**Background**

Podiatrists, and people who care for thick toenails at home, need a strong hand cutter that works in small, controlled bites. Our single-pivot nippers sell well, and dealers now ask for a compound-lever nail nipper beside them: two short cutting jaws, worked by two handles through linked pivots. It will be sold as a premium tool, so cut and life come before cost.

**Goals**

- Give 300 N at the middle of the cutting edges for no more than 120 N of hand force at the middle of the grips, at any opening.
- Have cutting edges at least 20 mm long that can lie close to the nail, and tips that open at least 10 mm.
- Close with no more than 0.05 mm between the edges anywhere along them.
- Reopen by itself after each cut, for at least 100,000 full strokes.
- Lock shut for storage and sterilising, with the tips no more than 1 mm apart, and come free with a squeeze.

**Constraints**

- Length at most 170 mm, open or shut, and span over the open grips at most 90 mm, so that a small hand can reach round them.
- Mass at most 120 g.
- A full grip of 300 N must not bend or loosen anything.
- It is washed, oiled and steam sterilised at 134 °C, so every piece must resist rust and heat.
- Wet gloves must not slip on the grips.
- It mates with no other equipment.
- Volume is 20,000 a year, in batches of some hundreds.
- The maker is a surgical instrument works. It cuts slots with stock saws, and skilled fitters are scarce, so the play of the joints must not depend on a fitter's feel.

---

**What the brief comes down to**

The force target asks for a ratio of 300/120 = 2.5 from grip to mid-edge, at both ends of the stroke. The strength case is the 300 N grip with the jaws shut. The 90 mm span limits how far the handles may swing.

**Decisions**

**1. Proportions of the linkage.** The four pivots form a diamond. The handle pivot and the jaw pivot lie on the centre line, 30 mm apart when open. A side pivot on each flank, 14 mm ahead of the handle pivot and 7.7 mm out, joins a handle to its jaw. Squeezing spreads the side pivots and shuts the jaws.

- Ratio open: 54/14 × 16/19.6 = 3.1. Shut: 60.1/12.2 × 14.4/19.9 = 3.6.
- A single pivot in the same length would give about 85/19.9 = 4.3. The compound layout is therefore here because it was asked for, and not for its leverage.
- Moving the side pivots to 10 mm from the handle pivot would raise the ratio above 4.5. For a 10 mm tip opening, though, each handle would then swing about 22°, and from the same closed grip the open span would be about 101 mm. That breaks the 90 mm limit.
- As chosen, each jaw turns 10° and each handle 11.6°, and the span is 75 mm.

**2. Loads from a full grip.** With 300 N on each handle, a side pivot carries 300 × 60.1/12.2 = 1,500 N. Mid-edge gets 1,500 × 14.4/19.9 = 1,085 N, and the jaw pivot carries the sum, about 2,600 N.

**3. Lapped centre joints.** A fork and tongue would load the pivot in double shear, but a 3 mm sawn slot needs about 0.1 mm of side play. Edges that must meet within 0.05 mm want less. The centre joints are therefore flat laps that can be ground after hardening. In the 8 mm head one lug is 3 mm thick and the other, which is tapped, 5 mm.

**4. A screw that sets its own play.** A peened rivet would leave the play to the fitter. Instead, a 5 mm shoulder passes through the plain lug and 1.5 mm into the tapped one, where it tightens on the floor of its bore. The ground lengths leave 0.03 mm of end play. The lap crosses the shoulder and not the M3.5 thread: 2,600 N / 19.4 mm² = 134 MPa in shear.

**5. Forked side joints.** These can accept the play of a saw cut. A 2.9 mm tongue on the handle sits in a 3 mm fork in the jaw, on a 3.5 mm rivet in double shear: 1,500 / (2 × 9.5) = 79 MPa. Soft 304 yields in shear near 120 MPa, and a 3 mm rivet would come too close to that, at 1,500 / (2 × 6.9) = 108 MPa. The shoulders of these joints meet at full opening and form the opening stop.

**6. Jaws.** Stainless 420 at 52 HRC. The edges butt, which makes them the closing stop.

- The underside is hollowed along its length to a 40 mm radius, so that the edge can follow a nail.
- The hollow above leaves a 50° wedge, with a 0.9 mm bevel of 53° at the edge itself.
- The edge runs from 9.5 to 30.3 mm ahead of the pivot, where the jaw is cut off square. Behind it each jaw stands 0.6 mm back from the centre plane, so that only the edges touch.
- Beside the pivot, the metal outside the lap is about 6 mm deep and 8 mm thick: 1,085 N × 19.9 mm / 48 mm³ = 450 MPa, about a third of yield.

**7. Handles.** Stainless 420 at 44 HRC, which is tougher than the jaws and needs no edge. The grips are up to 11.5 mm thick, to spread the load on the palm, with a crowned back and a cross-hatch 0.3 mm deep for wet gloves. The section over the spring seat is the most stressed: 300 N × 42 mm / 37 mm³ = 340 MPa, somewhat more with the crown.

**8. Return spring.** The seats are 33 mm apart open and 26.4 mm shut, in handles 8 mm thick there.

- A coil spring slim enough for a 6 mm seat would be about seven times as long as its mean diameter. On seats that each tilt 11.6° it would be likely to bow out.
- A barrel spring is about 9.4 mm across in the middle but under 5 mm at its ends. Its free length of 35 mm keeps 2 mm of preload open. It goes solid near 19 mm, the width of its outer turn, so it is well short of solid when shut.
- The estimated force is 4 N open and 17 N shut, still to be tested. At the grip the latter is about 17 × 17.7/60.1 = 5 N.

**9. Latch.** A 2 mm hook hangs in a slot at the end of one handle and catches a pin in the other. A flared mouth guides it in. When the hand lets go, the return spring draws the pin 1.3 mm into a pocket behind a lip. The next squeeze lifts it out, and a wire spring swings the hook clear.

Flipped back, the hook would lie 77.5° from square to the tool and stretch it to about 174 mm, 4 mm too long. A shoulder on its back therefore meets the end of the slot at 48°. The open tool then measures 59.8 mm ahead of the handle pivot, 85.5 mm back to the latch's pin and 22.3 mm of hook behind that, about 168 mm in all.

**How each piece is made**

At 20,000 a year, forging dies pay. Milling a handle from a block would turn over four-fifths of it to chips.

- **Jaws:** drop forged, trimmed, annealed, milled, drilled, hardened, then ground on bores, joint faces, underside and bevel. The forging needs draft and rounded corners. The edge keeps 0.4 mm of stock until it is hard.
- **Handles:** the same route, with the hatch milled before hardening. The blanks are alike until the laps and end slots are cut, so one die shape can serve both.
- **Pivot screws:** cold headed, slotted, thread rolled, hardened to 48 HRC and ground. A neck gives the thread its run-out.
- **Side rivets and end pins:** stainless 304 wire, soft enough to peen, with no heat treatment.
- **Latch:** blanked from 420 strip. Its 2.1 mm hole is too small for the shop's punches and is drilled.
- **Latch spring:** 1 mm stainless 301 wire with one bend.
- **Barrel spring:** a V-shaped blank of 0.3 mm hard 301 strip, wound on a multi-slide, stress relieved and pressed solid once.

Wire, strip and thread locker are bought in.

**Order of assembly**

1. Hook the wire spring into the latch handle, insert the latch and peen its pin.
2. Lay the catch handle on, lug over lug. Tighten the handle pivot's screw with thread locker, and peen the catch pin.
3. Lap the two jaws and tighten their screw, again with thread locker.
4. Hone the edges as a pair and check them against a light.
5. Slide the jaw forks over the handle tongues and peen the side rivets.
6. Compress the barrel spring into its seats.
7. Clean, test on paper, oil and latch shut.

**Check against the brief**

| Target | Verdict |
|---|---|
| 300 N for at most 120 N | Met at mid-edge before friction: about 96 N open and 89 N shut, spring included. Whether friction in the oiled joints stays within the remaining 24 N is to be tested |
| Edge at least 20 mm | Met: about 20.8 mm; how closely it lies on a nail is to be tested |
| Tips open at least 10 mm | Met: 2 × 30.3 × sin 10° = 10.5 mm |
| Edges within 0.05 mm | To be tested; it rests on honing each pair |
| Reopens for 100,000 strokes | To be tested |
| Locked, tips within 1 mm | Met: 1.3 × 10.5/35.7 = 0.4 mm; release by a squeeze is to be tested |
| Length at most 170 mm | Met: 150 mm open, 152 mm shut, 153 mm locked, and about 168 mm while the hook is flipped right back |
| Open span at most 90 mm | Met: 75 mm |
| Mass at most 120 g | **Missed:** about 19 cm³ × 7.75 g/cm³ = 147 g |
| 300 N full grip | **Missed** at the points, which it can load with 1,085 × 19.9/30.3 = 710 N. Elsewhere to be tested; the stresses worked above are below yield, and come nearest to it in the side rivets, at two-thirds, but the laps also carry a tilting load, whose stress in the screws and lugs must be worked out before release |
| Steam at 134 °C, no rust | All pieces are stainless, and the thread locker must be a grade rated for such steam; to be tested in the steriliser |
| Grip in wet gloves | To be tested |
| Premium cost | Not costed |

**Weak spot still open**

- The barrel spring works close to its fatigue limit. Turned the worst way in its seats, it may last about 150,000 full strokes, an estimate still to be tested. If it breaks before 100,000, it needs a longer strip with more turns, which lowers the stress.

**Points that can snap, and grams to lose**

- Jaws that ran out to a point would have 2 mm more edge, but too slender to bear 300 N. A full grip could snap a point off into an eye, so the jaws end 2 mm sooner, which leaves 20.8 mm of edge and opens 10.5 mm. That isn't enough. The ends are only about 1.1 mm deep, and with a full grip on one corner the stress 2 mm behind it is about 710 N × 2 mm / 0.5 mm³ = 2,800 MPa, twice yield. At 120 N of hand force it is still 2,800 × 120/300 = 1,100 MPa, so even everyday corner cuts aren't shown to be safe over a long life, and the ends can still snap. How thick they must be for these and for a full grip has to be worked out.
- The solid, thick grips and the 8 mm head cost the mass target. The grips weigh only about 2 × 6 cm × 0.53 cm² × 7.75 g/cm³ = 49 g, so to shed the 27 g too much they must be hollowed along their inner sides and the head thinned as well, with the 300 N stresses worked again.

The model that follows has neither the thicker ends nor the lighter grips and head. Both hold up its release, as does the stress from the tilting load on the laps, until it is worked out.

design.py (build123d, millimetres) builds the pieces and their assembly, and ends with product, the parts list, where each made piece names the folder of its shop programs.

FILE: design.py
from functools import cache
from math import acos, asin, atan2, degrees, radians, sqrt, tan

from build123d import *


# Linkage as it stands open: origin on the handle pivot, z = 0 the mid plane
JAW_PIVOT = Vector(30, 0)
SIDE_PIVOT = Vector(14, 7.7)
JAW_OPEN = 10  # degrees, each jaw
HALF = 4  # half the thickness of the head
TAIL = (SIDE_PIVOT - JAW_PIVOT).rotate(Axis.Z, -JAW_OPEN)  # side pivot of a shut jaw, from the jaw pivot
SWING = degrees(asin(TAIL.Y / SIDE_PIVOT.length) - asin(SIDE_PIVOT.Y / SIDE_PIVOT.length))  # each handle, open to shut

# Joints
LUG_R, TAIL_R, PLAY = 5, 4.2, 0.12
CORNER_R = 0.8  # inside corners of the joints
LAP_PLAY, HEAD_PLAY = 0.02, 0.01  # between the lugs and under a screw's head, fixed by its seated shoulder
RUN = 0.03  # off each pivot's shaft
LAP_Z = -1  # the lugs meet below the mid plane, so that the tapped one is the thicker
TONGUE_R, TONGUE, FORK = 3.3, 2.9, 3
FORK_SAW_R, FORK_DEPTH, FORK_ANGLE = 11, 3.6, 25  # floor of the fork, beyond the side pivot
SEAM_ANGLE = 10  # the shoulders touch at their roots and gape outward
KNUCKLE = Vector(-CORNER_R, sqrt((TAIL_R + CORNER_R) ** 2 - CORNER_R**2))  # centre of that root, from the side pivot
THREAD_D, THREAD_PITCH, THREAD_SINK = 3.5, 0.6, 3.8  # M3.5
SHOULDER_D, HEAD_D, HEAD_H, HEAD_SUNK, HEAD_SLOT = 5, 7, 1.7, 0.8, 0.8  # slotted head below
PILOT = 1.5  # the shoulder reaches so far into the tapped lug, and is tightened on the floor of its bore
HEAD_BORE, NECK_BORE = HEAD_D + 0.2, THREAD_D + 0.1
SCREW_UNDER, SCREW_SEAT = HEAD_SUNK - HALF - HEAD_PLAY, LAP_Z + PILOT  # heights
RUN_OUT, NUT_START = SCREW_SEAT + THREAD_PITCH, SCREW_SEAT + THREAD_PITCH + 0.1  # where the screw's thread and the lug's begin
SCREW_NECK = THREAD_D - 0.65 * THREAD_PITCH  # as thread rolling leaves it
RIVET_D, RIVET_HEAD, DOME = 3.5, 4.3, 0.25
PIN_D, PIN_HEAD, PIN_DOME = 2, 3.2, 0.1

# Handle; outlines are rows of x, y and corner radius
GRIP_CENTRE, GRIP_R, GRIP_ARC = Vector(-68, -29.5), 67, (115, 53)
NECK_RUN, NECK_R = 6, 8
NECK = [(-9.5, 23, 18), (4.5, 13, 8), (22, 15.4, 0)]
GRIP_INSIDE = [(-22, 11.8), (-52, 29), (-79.5, 32.3)]
BOSS = [(-83, 27.5, 4), (-88, 27.5, 3), (-89.8, 31, 4), (-89.8, 40, 0)]
BOSS_ROOT_R = 3.5
GRIP_SIDE = [(-92, 3.5, 0), (-64, 6.2, 180), (-20, HALF, 60), (20, HALF, 0)]  # x, half the height, radius
CROWN_R, GRIP_EDGE_R, BEVEL = 8, 1.5, 0.5
BAY, BAY_R, BAY_TOOTH = Vector(-15.3, 5.5), 9.5, 2.4
LAP_RELIEF, RELIEF_W = 0.2, 2  # sunk behind the lap, where the other handle swings over it
RELIEF_END = Vector(-sqrt((LUG_R + PLAY) ** 2 - BAY_TOOTH**2), BAY_TOOTH - RELIEF_W / 2)
NOSE = [(12.6, 3.4), (4, 1.5)]  # face toward the window
HATCH_ENDS, HATCH_COUNT = (55, 101.5), 17  # degrees about the grip's centre, and pitches between
HATCH_DEPTHS, BORDER_DEPTH, HATCH_CROWN_R, HATCH_REACH = (0.3, 0.35), 0.4, 10, 5.4
END_PIN = Vector(-85.5, 30.3)  # the latch's pivot; as the catch pin in the other handle
SLOT, SLOT_X, GROOVE_X, GROOVE_FLOOR = 2.2, -84.3, -67.5, 34.6
BRIDGE = Vector(-88.6, 32.7)  # closes the outer corner of the latch handle's fork, as the latch's rear stop
FUNNEL_W, FUNNEL_X, FUNNEL_FLOOR = 5, (-78, -82, -86.5), 34.4  # leads the hook into the catch handle's fork: mouth, taper, throat
SPRING_X = -14.7
SEAT_Y, SEAT_D = 16.5, 6

# Jaw, shut: origin on the jaw pivot, edge in y = 0
JAW_FLANK = [(-24, 23, 0), (-7.5, 13, 22), (20, 6.6, 60), (40, -4.1, 0)]
JAW_END = 30.3  # cut off square, 2 mm before the flank would run out in a point
JAW_INSIDE = [(-12.6, 7.2), (-12, 5.1), (-3, 1.6)]
THROAT, THROAT_X = 0.6, (7.5, 9.5)
JAW_CROWN_R, JAW_CROWN_Z, JAW_EDGE_R = 20, -2, 1
EDGE_CENTRE, EDGE_R = Vector(26.5, 0, -42.7), 40  # the concave edge
HEEL = [(6.8, -HALF), (8.8, -8)]  # x, z of its back
HEEL_R, HEEL_ROOT_R = 0.7, 3
STEP_X, STEP_R = 7, 2
LAND = 0.01  # what honing leaves of the face on which the edges meet
EDGE_WIDTH, EDGE_ANGLE, HOLLOW_ANGLE = 0.9, 37, 40  # the bevel and the hollow, from the plane in which the edges meet
HOLLOW_R = EDGE_R + EDGE_WIDTH - (EDGE_WIDTH - LAND) * tan(radians(EDGE_ANGLE)) / tan(radians(HOLLOW_ANGLE))

# Latch: origin on its pin, the catch pin on -y
LATCH_T = 2
CAM_FLAT, CAM_HEEL, CAM_TOE, CAM_HEEL_R = 2, -2.7, 2.4, 0.5  # the wire on this flat of the hub swings the freed latch forward to where it hangs
LATCH_HOLE = PIN_D + 0.1
LATCH_REACH = 2 * END_PIN.rotate(Axis.Z, SWING).Y
LATCH_POSE, LATCH_FOLDED, LATCH_FLIPPED = 16, 84, -48  # degrees forward: as it hangs, against its handle, and against the bridge
LATCH_STOP = [(-0.9, 2.395, 1), (-4.8, 2.395, 0.5)]  # the shoulder that meets the bridge, as it lies when flipped
LATCH_BACK = [(-3.9, -7.5, 8), (-6.6, -12.2, 1), (-3.7, -18.5, 6)]
NOTCH = [(-3.3, 2.1, 0.5), (1, 0.8, 1)]  # the hook's rows are taken from the catch pin with the jaws shut
POCKET = [(1, -2.3, 1), (-1, -2.3, 1), (-1.1, -0.8, 0.4)]  # the barrel spring draws the pin in behind a lip, and only a squeeze lifts it out
FINGER = [(-2.9, -1.6, 0.5), (-1.7, -3.9, 2), (4.3, -3.9, 3)]  # its end is a ramp up to that lip
LATCH_FRONT = [(1.2, -18.5, 10), (0.2, -9.5, 20)]
WIRE_D, WIRE_BEND_R = 1, 2
WIRE_HOLE = WIRE_D + 0.05
WIRE_FREE = -3  # degrees: bent short of square, which takes up the play of its leg
WIRE_LEG, WIRE_TIP, WIRE_PRELOAD = 4, 1, 0.45  # leg, overhang past the latch pin, and how far the hub bends it aside
WIRE_CORNER = Vector(GROOVE_X, END_PIN.Y + CAM_FLAT + WIRE_D / 2 - WIRE_PRELOAD)
WIRE_ARM = WIRE_CORNER.X - END_PIN.X + WIRE_TIP

# Barrel spring, a double volute of 2 N/mm; rows of turns from its outer end, half its length there, and the width of each arm
STRIP_T, COIL_R, COIL_STEP = 0.3, 4.8, 0.45
COIL_PRELOAD = 1  # its free length reaches so far into each seat's floor: 4 N with the handles open
COIL_END, TIP_W = SEAT_Y + COIL_PRELOAD, 4.5  # the arms taper with the radius of their turns
COIL = [(0, 1.2, 0), (1, 8.5, 0), (1.25, 9.4, 6.5), (5.5, COIL_END, TIP_W), (6.25, COIL_END, TIP_W)]
CROTCH_TURN, CROTCH_R = 1.125, 3  # round root between the two arms, under the strip's point
COIL_START = 25  # degrees from the top

UP = (Align.CENTER, Align.CENTER, Align.MIN)


def polar(r, angle):
    return Vector(r, 0).rotate(Axis.Z, angle)


def tangent(point, centre, r, side):
    """Where a line from the point touches a circle."""
    arm = Vector(point) - centre
    return centre + polar(r, degrees(atan2(arm.Y, arm.X) + side * acos(r / arm.length)))


def row(point, radius=0):
    return point.X, point.Y, radius


def rounded(rows):
    return FilletPolyline([r[:2] for r in rows], radius=[r[2] for r in rows[1:-1]])


def area(*points, mode=Mode.ADD):
    """A polygon through the points, whichever way they run."""
    face = Face(Wire.make_polygon(points))
    add(face if face.normal_at().Z > 0 else -face, mode=mode)


def round_corners(sketch, radius, *points):
    fillet([sketch.vertices().sort_by_distance(point)[0] for point in points], radius)


def seam(side):
    """The shoulder of a jaw (side 1) or handle (side -1), from inside outward, about the open side pivot."""
    root = KNUCKLE + polar(CORNER_R, -side * SEAM_ANGLE)
    return [root + polar(run, 90 - side * SEAM_ANGLE) for run in (-2.5, 4)]


def flanked(path, side_view, radius, z=0):
    """A slab with that side view, which ends at the path in a crowned flank."""
    with BuildPart() as slab:
        with BuildSketch():
            with BuildLine():
                add(outside := Pos(0, 1) * path)
                Polyline(outside @ 1, ((path @ 1).X, -9), ((path @ 0).X, -9), outside @ 0)
            make_face()
        extrude(amount=9, both=True)
        extrude(Plane.XZ * side_view, amount=50, both=True, mode=Mode.INTERSECT)
        with BuildSketch(Plane(path @ 0 + (0, 0, z), x_dir=(path % 0).rotate(Axis.Z, 90), z_dir=path % 0)):
            Rectangle(10, 15)
            with Locations((-radius, 0)):
                Circle(radius, mode=Mode.SUBTRACT)
        sweep(path=path, mode=Mode.SUBTRACT)
    return slab.part


def rim(slab, side):
    """The edges in which a slab's flank meets its top (side 1) or bottom."""
    flank = slab.faces().filter_by(lambda face: face.normal_at().Y > 0.5).edges()
    return slab.faces().filter_by(lambda face: side * face.normal_at().Z > 0.9).edges().filter_by(lambda edge: edge in flank)


def countersink(at, d, head):
    """Sinks the mouth of an upright hole at that place, on the top or the bottom face."""
    with Locations(Location(at, (0 if at.Z > 0 else 180, 0, 0)) * Pos(0, 0, (d - head) / 2)):
        Cone(d / 2, d / 2 + 1, 1, align=UP, mode=Mode.SUBTRACT)


def pin_hole(at, d, head, half):
    with Locations(at):
        Cylinder(d / 2, 4 * half, mode=Mode.SUBTRACT)
    for z in (half, -half):
        countersink(at + (0, 0, z), d, head)


def lug_face(tapped):
    """Height of a lug's inner face, with the lug on top."""
    return (LAP_Z if tapped else -LAP_Z) + LAP_PLAY / 2


def lap(recess, tapped, side):
    """Thins a lug, which stays above (side 1) or below, and makes it a nut or a bearing for the pivot screw."""
    extrude(Pos(0, 0, side * lug_face(tapped)) * recess, amount=2 * HALF, dir=(0, 0, -side), mode=Mode.SUBTRACT)
    Cylinder((THREAD_D if tapped else SHOULDER_D) / 2, 4 * HALF, mode=Mode.SUBTRACT)
    if tapped:
        with Locations((0, 0, side * LAP_Z)):
            Cylinder(SHOULDER_D / 2, 2 * PILOT, mode=Mode.SUBTRACT)
            Cylinder(NECK_BORE / 2, 2 * (NUT_START - LAP_Z), mode=Mode.SUBTRACT)
        countersink(Vector(0, 0, side * HALF), THREAD_D, THREAD_SINK)
    else:
        with Locations((0, 0, side * HALF)):
            Cylinder(HEAD_BORE / 2, 2 * HEAD_SUNK, mode=Mode.SUBTRACT)


def grip_half(x):
    """Half the height of a handle at x."""
    with BuildLine() as top:
        rounded(GRIP_SIDE)
    return top.wire().intersect(Axis((x, 0, 0), (0, 1, 0)))[0].Y


def handle_flank():
    rear, front = (GRIP_CENTRE + polar(GRIP_R, angle) for angle in GRIP_ARC)
    with BuildLine() as flank:
        RadiusArc(rear, front, GRIP_R)
        rounded([row(front), row(front + polar(NECK_RUN, GRIP_ARC[1] - 90), NECK_R), *NECK])
    return flank.wire()


def handle_back(side_rows):
    """The crowned back of a handle."""
    with BuildPart() as back:
        add(flanked(handle_flank(), grip_side_view(side_rows), CROWN_R))
        fillet(rim(back, 1) + rim(back, -1), GRIP_EDGE_R)
    return back.part


def grip_side_view(rows):
    with BuildSketch() as side:
        with BuildLine():
            mirror(rounded(rows), Plane.XZ)
            for x, z, _ in (rows[0], rows[-1]):
                Line((x, z), (x, -z))
        make_face()
    return side.sketch


@cache
def handle_plan():
    """Inner side, lug and tongue of a handle; the outer side lies beyond the crown."""
    root, shoulder = (SIDE_PIVOT + point for point in seam(-1))
    bay_end = BAY + (BAY_R, 0)
    with BuildSketch() as plan:
        with BuildLine():
            ThreePointArc(*GRIP_INSIDE)
            rounded([(*GRIP_INSIDE[-1], 0), *BOSS])
            Polyline(BOSS[-1][:2], (shoulder.X, BOSS[-1][1]), shoulder, root, tangent(NOSE[0], SIDE_PIVOT, TONGUE_R, 1), *NOSE,
                     tangent(bay_end, Vector(), LUG_R, 1), bay_end, BAY, GRIP_INSIDE[0])
        make_face()
        Circle(LUG_R)
        with Locations(SIDE_PIVOT):
            Circle(TONGUE_R)
        with Locations(BAY):
            Circle(BAY_R, mode=Mode.SUBTRACT)
        round_corners(plan, CORNER_R, NOSE[1], root)
        round_corners(plan, BOSS_ROOT_R, GRIP_INSIDE[-1])
    return plan.sketch


def handle_recess():
    with BuildSketch() as recess:
        area(*NOSE, (0, BAY_TOOTH), (-7, BAY_TOOTH), (-7, -7), (NOSE[0][0], -7))
        Circle(LUG_R + PLAY)
    return recess.sketch


def handle_lap(tapped):
    """The lap, whose round face stands above the floor behind it."""
    lap(handle_recess(), tapped, -1)
    with BuildSketch(Plane.XY.offset(-lug_face(tapped) - LAP_RELIEF)) as relief:
        SlotCenterPoint(RELIEF_END - (RELIEF_W, 0), RELIEF_END, RELIEF_W)
    extrude(relief.sketch, amount=2 * LAP_RELIEF, mode=Mode.SUBTRACT)


def funnel():
    """The flared mouth of the catch handle's fork, in x and z."""
    mouth, taper, throat = FUNNEL_X
    with BuildSketch() as flare:
        half = [(mouth, FUNNEL_W / 2), (taper, FUNNEL_W / 2), (throat, SLOT / 2), (throat - SLOT, SLOT / 2)]
        area(*half, *((x, -z) for x, z in half[::-1]))
        with Locations((mouth, 0)):
            Circle(FUNNEL_W / 2)
    return flare.sketch


def latch_grooves():
    """Rear x, front x and floor of the latch handle's fork, of the wire's groove, and of the opening behind the hub."""
    return [(BRIDGE.X - 3, GROOVE_X, BRIDGE.Y), (BRIDGE.X + SLOT / 2, GROOVE_X, GROOVE_FLOOR), (BRIDGE.X + SLOT / 2, SLOT_X - SLOT / 2, GROOVE_FLOOR + 1)]


def handle_socket():
    """Room for a jaw's cheek, above and below the tongue."""
    knuckle = SIDE_PIVOT + KNUCKLE
    with BuildSketch() as socket:
        area(SIDE_PIVOT, knuckle, knuckle + polar(7, SEAM_ANGLE), SIDE_PIVOT + (6, -6), NOSE[0])
        with Locations(knuckle):
            Circle(CORNER_R, mode=Mode.SUBTRACT)
        with Locations(SIDE_PIVOT):
            Circle(TAIL_R + PLAY)
    return socket.sketch


def hatch_cuts():
    """Start, middle and end of the bottom of each cut, over the grip's centre: x along the chord, y outward."""
    end = Vector(0, GRIP_R).rotate(Axis.Z, -(HATCH_ENDS[1] - HATCH_ENDS[0]) / 2).X
    pitch = 2 * end / HATCH_COUNT

    def bottom(x, z, depth):
        return Vector(x, sqrt((GRIP_R - depth - HATCH_CROWN_R + sqrt(HATCH_CROWN_R**2 - z**2)) ** 2 - x**2), z)

    cuts = [[bottom(x, z, BORDER_DEPTH) for z in (-HATCH_REACH, 0, HATCH_REACH)] for x in (-end, end)]
    for slope, depth in zip((1, -1), HATCH_DEPTHS):
        for k in range(HATCH_COUNT):
            x0 = (k + 0.5) * pitch - end
            first, last = max(x0 - HATCH_REACH, -end), min(x0 + HATCH_REACH, end)
            cuts.append([bottom(x, slope * (x - x0), depth) for x in (first, (first + last) / 2, last)])
    return cuts


HATCH_PLACE = Pos(GRIP_CENTRE) * Rot(0, 0, sum(HATCH_ENDS) / 2 - 90)


def vee(points):
    """A 90 degree cut whose bottom is the arc through three points."""
    arc = Edge.make_three_point_arc(*points)
    out, across = (arc @ 0 - arc.arc_center).normalized(), arc.normal()
    section = Face(Wire.make_polygon([arc @ 0, arc @ 0 + out + across, arc @ 0 + out - across]))
    return Solid.revolve(section, degrees(arc.length / arc.radius), Axis(arc.arc_center, out.cross(arc % 0)))


@cache
def handle_blank():
    """All that the two handles have in common."""
    with BuildPart() as handle:
        extrude(handle_plan(), amount=8, both=True)
        extrude(Plane.XZ * grip_side_view(GRIP_SIDE), amount=50, both=True, mode=Mode.INTERSECT)
        walls = handle.faces().filter_by(lambda face: abs(face.normal_at().Z) < 0.5 and face.center().X < BAY.X - BAY_R and face.normal_at().Y < 0.5)
        chamfer(walls.edges() - walls.edges().filter_by(Axis.Z), BEVEL)
        add(handle_back(GRIP_SIDE), mode=Mode.INTERSECT)
        for side in (1, -1):
            countersink(BAY + (0, 0, side * HALF), 2 * BAY_R - 0.4, 2 * (BAY_R + BEVEL))
            extrude(Pos(0, 0, side * TONGUE / 2) * handle_socket(), amount=HALF, dir=(0, 0, side), mode=Mode.SUBTRACT)
        with Locations(SIDE_PIVOT):
            Cylinder(RIVET_D / 2, 2 * HALF, mode=Mode.SUBTRACT)
        with BuildSketch(Plane.XZ.offset(-SEAT_Y)):  # spring seat
            with Locations((SPRING_X, 0)):
                Circle(SEAT_D / 2)
        extrude(amount=BAY_R / 2, mode=Mode.SUBTRACT)
        pin_hole(END_PIN, PIN_D, PIN_HEAD, grip_half(END_PIN.X))
    return handle.part


def make_latch_handle():
    with BuildPart() as handle:
        add(handle_blank())
        handle_lap(False)
        for rear, front, floor in latch_grooves():
            with BuildSketch(Plane.XZ.offset(-floor)):
                SlotCenterPoint(((rear + front) / 2, 0), (front, 0), SLOT)
            extrude(amount=10, mode=Mode.SUBTRACT)
        with Locations(Location(WIRE_CORNER, (-90, 0, 0))):  # takes the latch spring's leg
            Cylinder(WIRE_HOLE / 2, WIRE_LEG, align=UP, mode=Mode.SUBTRACT)
        add([HATCH_PLACE * vee(cut) for cut in hatch_cuts()], mode=Mode.SUBTRACT)
    return handle.part


def make_catch_handle():
    """Drawn like the latch handle; it is fitted upside down."""
    with BuildPart() as handle:
        add(handle_blank())
        handle_lap(True)
        with Locations((SLOT_X, END_PIN.Y)):
            Box(10, 14, SLOT, align=(Align.MAX, Align.CENTER, Align.CENTER), mode=Mode.SUBTRACT)
        extrude(Plane.XZ.offset(-FUNNEL_FLOOR) * funnel(), amount=10, mode=Mode.SUBTRACT)
        add([HATCH_PLACE * vee(cut) for cut in hatch_cuts()], mode=Mode.SUBTRACT)
    return handle.part


@cache
def jaw_plan():
    """Tail, lug and inner side of a jaw; the outer side lies beyond the flank."""
    root, shoulder = (TAIL + point.rotate(Axis.Z, -JAW_OPEN) for point in seam(1))
    with BuildSketch() as plan:
        area(root, *JAW_INSIDE, (0, THROAT), (THROAT_X[0], THROAT), (THROAT_X[1], 0), (JAW_END, 0), (JAW_END, shoulder.Y), shoulder)
        Circle(LUG_R)
        with Locations(TAIL):
            Circle(TAIL_R)
        round_corners(plan, CORNER_R, TAIL + KNUCKLE, JAW_INSIDE[0], (-LUG_R, 2), (LUG_R, THROAT))
    return plan.sketch


def jaw_recess():
    with BuildSketch() as recess:
        area(*JAW_INSIDE[1:], (0, THROAT), (STEP_X, THROAT), (STEP_X, -7), (JAW_INSIDE[1][0], -7))
        Circle(LUG_R + PLAY)
    return recess.sketch


def jaw_side_view():
    rear, front = JAW_FLANK[0][0] + 2, JAW_FLANK[-1][0] - 3
    with BuildSketch() as side:
        area((rear, HALF), (rear, -HALF), *HEEL, (front, HEEL[1][1]), (front, HALF))
        with Locations((EDGE_CENTRE.X, EDGE_CENTRE.Z)):
            Circle(EDGE_R, mode=Mode.SUBTRACT)
        round_corners(side, HEEL_R, HEEL[1])
        round_corners(side, HEEL_ROOT_R, HEEL[0])
    return side.sketch


def jaw_flank():
    with BuildLine() as flank:
        rounded(JAW_FLANK)
    return flank.wire()


def edge_cone(radius, angle, width, arc):
    """What a face takes off the blade that leaves y = 0 at that radius about the edge's centre."""
    slope = tan(radians(angle))
    with BuildPart() as cone:
        with BuildSketch(Plane(EDGE_CENTRE, x_dir=(0.6, 0, 0.8), z_dir=(-0.8, 0, 0.6))):
            area((radius - 1, -slope), (radius + width, -slope), (radius + width, width * slope))
        revolve(axis=Axis(EDGE_CENTRE, (0, -1, 0)), revolution_arc=arc)
    return cone.part


@cache
def jaw_blank():
    """All that the two jaws have in common."""
    with BuildPart() as hollow:
        add(edge_cone(HOLLOW_R, HOLLOW_ANGLE, 16, 75))
        split(bisect_by=Plane.YZ.offset(STEP_X))
        fillet(hollow.faces().sort_by(Axis.X)[0].edges().sort_by(SortBy.LENGTH)[-1], STEP_R)
    with BuildPart() as jaw:
        add(flanked(jaw_flank(), jaw_side_view(), JAW_CROWN_R, JAW_CROWN_Z))
        fillet(rim(jaw, 1), JAW_EDGE_R)
        extrude(jaw_plan(), amount=8, both=True, mode=Mode.INTERSECT)
        add([hollow.part, edge_cone(EDGE_R + LAND, EDGE_ANGLE, EDGE_WIDTH, 62)], mode=Mode.SUBTRACT)
        with Locations(TAIL + polar(FORK_DEPTH - FORK_SAW_R, FORK_ANGLE)):
            Cylinder(FORK_SAW_R, FORK, mode=Mode.SUBTRACT)
        pin_hole(TAIL, RIVET_D, RIVET_HEAD, HALF)
    return jaw.part

def make_lower_jaw():
    with BuildPart() as jaw:
        add(jaw_blank())
        lap(jaw_recess(), False, -1)
    return jaw.part


def make_upper_jaw():
    with BuildPart() as jaw:
        add(jaw_blank())
        lap(jaw_recess(), True, 1)
        mirror(about=Plane.XZ, mode=Mode.REPLACE)
    return jaw.part

def make_pivot_screw():
    """Its shoulder bears in both lugs, and is tightened on its seat in the tapped one, with thread locker."""
    top, shoulder = SCREW_UNDER - HEAD_H, (SHOULDER_D - RUN) / 2
    head_rim, end_rim = (HEAD_D / 2, top + 2 * DOME), (SCREW_NECK / 2, HALF)
    with BuildPart() as screw:
        with BuildSketch(Plane.XZ):
            with BuildLine():
                TangentArc((0, top), head_rim, tangent=(1, 0))
                Polyline(head_rim, (HEAD_D / 2, SCREW_UNDER), (shoulder, SCREW_UNDER), (shoulder, SCREW_SEAT), (SCREW_NECK / 2, SCREW_SEAT),
                         (SCREW_NECK / 2, RUN_OUT), (THREAD_D / 2, RUN_OUT), (THREAD_D / 2, HALF - (THREAD_D - SCREW_NECK) / 2), end_rim)
                TangentArc((0, HALF + DOME), end_rim, tangent=(1, 0))
                Line((0, HALF + DOME), (0, top))
            make_face()
        revolve(axis=Axis.Z)
        with Locations((0, 0, top)):
            Box(2 * HEAD_D, HEAD_SLOT, 2 * HEAD_SLOT, mode=Mode.SUBTRACT)
    return screw.part


def peened(d, head, half, dome):
    """A pin whose ends fill both countersinks."""
    r = (d - RUN) / 2
    with BuildPart() as pin:
        with BuildSketch(Plane.XZ):
            with BuildLine():
                Polyline((0, half + dome), (0, 0), (r, 0), (r, half - head / 2 + r), (head / 2, half))
                TangentArc((0, half + dome), (head / 2, half), tangent=(1, 0))
            make_face()
            mirror(about=Plane.XZ)
        revolve(axis=Axis.Z)
    return pin.part


def make_side_rivet():
    return peened(RIVET_D, RIVET_HEAD, HALF, DOME)


def make_end_pin():
    return peened(PIN_D, PIN_HEAD, grip_half(END_PIN.X), PIN_DOME)


def latch_outline():
    heel, toe = (Vector(x, CAM_FLAT).rotate(Axis.Z, -LATCH_POSE) for x in (CAM_HEEL, CAM_TOE))
    hook = [(x, y - LATCH_REACH, radius) for x, y, radius in NOTCH + POCKET + FINGER]
    stop = [row(Vector(x, y).rotate(Axis.Z, -LATCH_FLIPPED), radius) for x, y, radius in LATCH_STOP]
    rows = [row(toe, CAM_FLAT), row(heel, CAM_HEEL_R), *stop, *LATCH_BACK, *hook, *LATCH_FRONT]
    with BuildSketch() as outline:
        with BuildLine():
            FilletPolyline([r[:2] for r in rows], radius=[r[2] for r in rows], close=True)
        make_face()
    return outline.sketch


def make_latch():
    with BuildPart() as latch:
        extrude(latch_outline(), amount=LATCH_T / 2, both=True)
        Hole(LATCH_HOLE / 2)
    return latch.part


def make_latch_spring():
    """A wire in the handle's groove that bears on the latch's hub; origin at its corner."""
    with BuildPart() as spring:
        with BuildLine() as wire:
            rounded([(-WIRE_ARM, 0, 0), (0, 0, WIRE_BEND_R), (0, WIRE_LEG, 0)])
        with BuildSketch(Plane(wire.wire() @ 0, z_dir=wire.wire() % 0)):
            Circle(WIRE_D / 2)
        sweep()
    return spring.part


def coil_plane(turn):
    """Across the strip after so many turns: x outward from its outer face, y along the spring."""
    return Rot(0, -90 - COIL_START - 360 * turn, 0) * Pos(COIL_R - COIL_STEP * turn, 0)


def wound(start, end, side=0):
    """The strip between two rows of the coil: whole, or its arm on one side."""
    count = round(16 * (end[0] - start[0]))
    with BuildPart() as strip:
        for k in range(count + 1):
            turn, half, arm = (a + (b - a) * k / count for a, b in zip(start, end))
            with BuildSketch(coil_plane(turn)):
                with Locations((-STRIP_T / 2, side * (half - arm / 2))):
                    Rectangle(STRIP_T, arm if side else 2 * half)
        loft()
    return strip.part


def make_barrel_spring():
    """One V-shaped strip, wound about y with its point outermost; drawn at its free length."""
    point, wrap, fork, seat, end = COIL
    with BuildPart() as spring:
        add(wound(wrap, fork))
        for side in (1, -1):
            add([wound(fork, seat, side), wound(seat, end, side)])
        with Locations(coil_plane(CROTCH_TURN) * Pos(0, 0, CROTCH_R) * Rot(0, 90, 0)):
            Cylinder(CROTCH_R, 2 * COIL_R, mode=Mode.SUBTRACT)
        add(wound(point, wrap))
    return spring.part


if __name__ == "__main__":
    lower_jaw = make_lower_jaw()
    LIFT = -lower_jaw.bounding_box().min.Z
    floor = Pos(0, 0, LIFT)
    screw, rivet, pin = make_pivot_screw(), make_side_rivet(), make_end_pin()

    def at(point, side=1):
        return point.X, side * point.Y, LIFT

    assembly = Compound(children=[
        floor * make_latch_handle(),  # Latch handle-1
        floor * Rot(180, 0, 0) * make_catch_handle(),  # Catch handle-1
        floor * Location(JAW_PIVOT, JAW_OPEN) * lower_jaw,  # Lower jaw-1
        floor * Location(JAW_PIVOT, -JAW_OPEN) * make_upper_jaw(),  # Upper jaw-1
        *[Pos(at(pivot)) * screw for pivot in (Vector(), JAW_PIVOT)],  # Pivot screw
        *[Pos(at(SIDE_PIVOT, side)) * rivet for side in (1, -1)],  # Side rivet
        *[Pos(at(END_PIN, side)) * pin for side in (1, -1)],  # End pin
        floor * Location(END_PIN, LATCH_POSE) * make_latch(),  # Latch-1
        floor * Pos(WIRE_CORNER) * make_latch_spring(),  # Latch spring-1
        floor * Pos(SPRING_X, 0) * make_barrel_spring(),  # Barrel spring-1
    ])

    SHUT = 2 * SWING
    LATCHED, FOLDED, FLIPPED = (angle - LATCH_POSE for angle in (-SWING, LATCH_FOLDED, LATCH_FLIPPED))
    STEEL = {"material": "stainless steel 420", "finish": "stainless steel"}
    SOFT = {"material": "stainless steel 304", "finish": "polished stainless steel"}
    SPRING = {"material": "stainless spring steel 301", "finish": "stainless steel", "flexible": True}
    NUT = {"male": False, "d": THREAD_D, "pitch": THREAD_PITCH}
    product = {
        "name": "Compound-lever nail nipper",
        "yearly": 20000,
        "pieces": {
            "Latch handle": {"folder": "latch_handle", **STEEL},
            "Catch handle": {"folder": "catch_handle", **STEEL, "threads": [{**NUT, "from": [0, 0, -NUT_START], "to": [0, 0, -HALF]}]},
            "Lower jaw": {"folder": "lower_jaw", **STEEL},
            "Upper jaw": {"folder": "upper_jaw", **STEEL, "threads": [{**NUT, "from": [0, 0, NUT_START], "to": [0, 0, HALF]}]},
            "Pivot screw": {"folder": "pivot_screw", **STEEL, "threads": [{**NUT, "male": True, "from": [0, 0, RUN_OUT], "to": [0, 0, HALF]}]},
            "Side rivet": {"folder": "side_rivet", **SOFT, "set": True},
            "End pin": {"folder": "end_pin", **SOFT, "finish": "stainless steel", "set": True},
            "Latch": {"folder": "latch", **STEEL},
            "Latch spring": {"folder": "latch_spring", **SPRING},
            "Barrel spring": {"folder": "barrel_spring", **SPRING},
        },
        "bodies": {
            "latch handle": ["Latch handle-1", "End pin-1", "Latch spring-1"],
            "catch handle": ["Catch handle-1", "End pin-2", "Pivot screw-1"],
            "lower jaw": ["Lower jaw-1", "Side rivet-1"],
            "upper jaw": ["Upper jaw-1", "Side rivet-2", "Pivot screw-2"],
            "latch": ["Latch-1"],
        },
        "joins": [
            ["Side rivet-1", "Lower jaw-1", "stake"], ["Side rivet-2", "Upper jaw-1", "stake"],
            ["End pin-1", "Latch handle-1", "stake"], ["End pin-2", "Catch handle-1", "stake"],
        ],
        "joints": [
            # The barrel spring holds it open, and the latch on End pin-2 holds it shut
            {"name": "squeeze", "type": "hinge", "on": "latch handle", "moves": "catch handle", "at": at(Vector()), "axis": [0, 0, -1], "range": [0, SHUT]},
            {"name": "side", "type": "hinge", "on": "latch handle", "moves": "lower jaw", "at": at(SIDE_PIVOT), "axis": [0, 0, -1], "range": [0, SWING + JAW_OPEN]},
            {"name": "bite", "type": "hinge", "on": "lower jaw", "moves": "upper jaw", "at": at(JAW_PIVOT), "axis": [0, 0, 1], "range": [0, 2 * JAW_OPEN]},
            # With the jaws shut, its hook meets the catch pin at LATCHED
            {"name": "latch", "type": "hinge", "on": "latch handle", "moves": "latch", "at": at(END_PIN), "axis": [0, 0, 1],
             "range": [FLIPPED, FOLDED], "holds_by": ["Latch spring-1", "Latch-1"]},
        ],
        "loops": [{"between": ["upper jaw", "catch handle"], "at": at(SIDE_PIVOT, -1), "axis": [0, 0, 1]}],
        "stops": [
            {"joint": "squeeze", "at": 0, "between": ["Latch handle-1", "Lower jaw-1"]},
            {"joint": "squeeze", "at": SHUT, "between": ["Upper jaw-1", "Lower jaw-1"]},
            {"joint": "latch", "at": FLIPPED, "between": ["Latch-1", "Latch handle-1"]},
            {"joint": "latch", "at": FOLDED, "between": ["Latch-1", "Latch handle-1"]},
        ],
        "bends": [["Latch spring-1", "Latch-1"]],
        "springs": [{"copy": "Barrel spring-1", "from": ["latch handle", [SPRING_X, SEAT_Y, LIFT]], "to": ["catch handle", [SPRING_X, -SEAT_Y, LIFT]]}],
        "order": [
            {"put": ["Latch handle-1"]},
            {"put": ["Latch spring-1"], "from": [0, -1, 0], "travel": 12},
            {"put": ["Latch-1"], "from": [0, -1, 0], "travel": 12},
            {"put": ["End pin-1"], "from": [0, 0, -1], "travel": 12},
            {"put": ["Catch handle-1"], "from": [0, -1, 0], "travel": 25},
            {"put": ["Pivot screw-1", "End pin-2"], "from": [0, 0, -1], "travel": 12},
            {"group": "jaws", "steps": [
                {"put": ["Lower jaw-1"]},
                {"put": ["Upper jaw-1"], "from": [0, 0, 1], "travel": 14},
                {"put": ["Pivot screw-2"], "from": [0, 0, -1], "travel": 12},
            ]},
            {"put": ["@jaws"], "from": [1, 0, 0], "travel": 15},
            {"put": ["Side rivet-1", "Side rivet-2"], "from": [0, 0, -1], "travel": 12},
            {"put": ["Barrel spring-1"], "from": [0, 0, 1], "travel": 15},
        ],
        "show": [
            {"move": {"latch": FOLDED}, "seconds": 0.6},
            {"move": {"squeeze": SHUT}, "seconds": 0.9},
            {"move": {"squeeze": 0}, "seconds": 0.7},
            {"move": {"squeeze": SHUT}, "seconds": 0.9},
            {"move": {"latch": LATCHED}, "seconds": 1.2},
            {"move": {"latch": 0}, "seconds": 0.9},
            {"move": {"squeeze": 0}, "seconds": 0.8},
        ],
        "stands": False,  # held in the hand
        "spec": {
            "size": [150, None, None],
            "work": [{"drive": "squeeze", "by": "hand", "out": "bite", "travel": 2 * JAW_OPEN, "newtons": 305 * 19.9}],  # 305 N at mid-edge
            "loads": [{"joint": "squeeze", "newtons": 300}],  # a hand's full grip
        },
    }
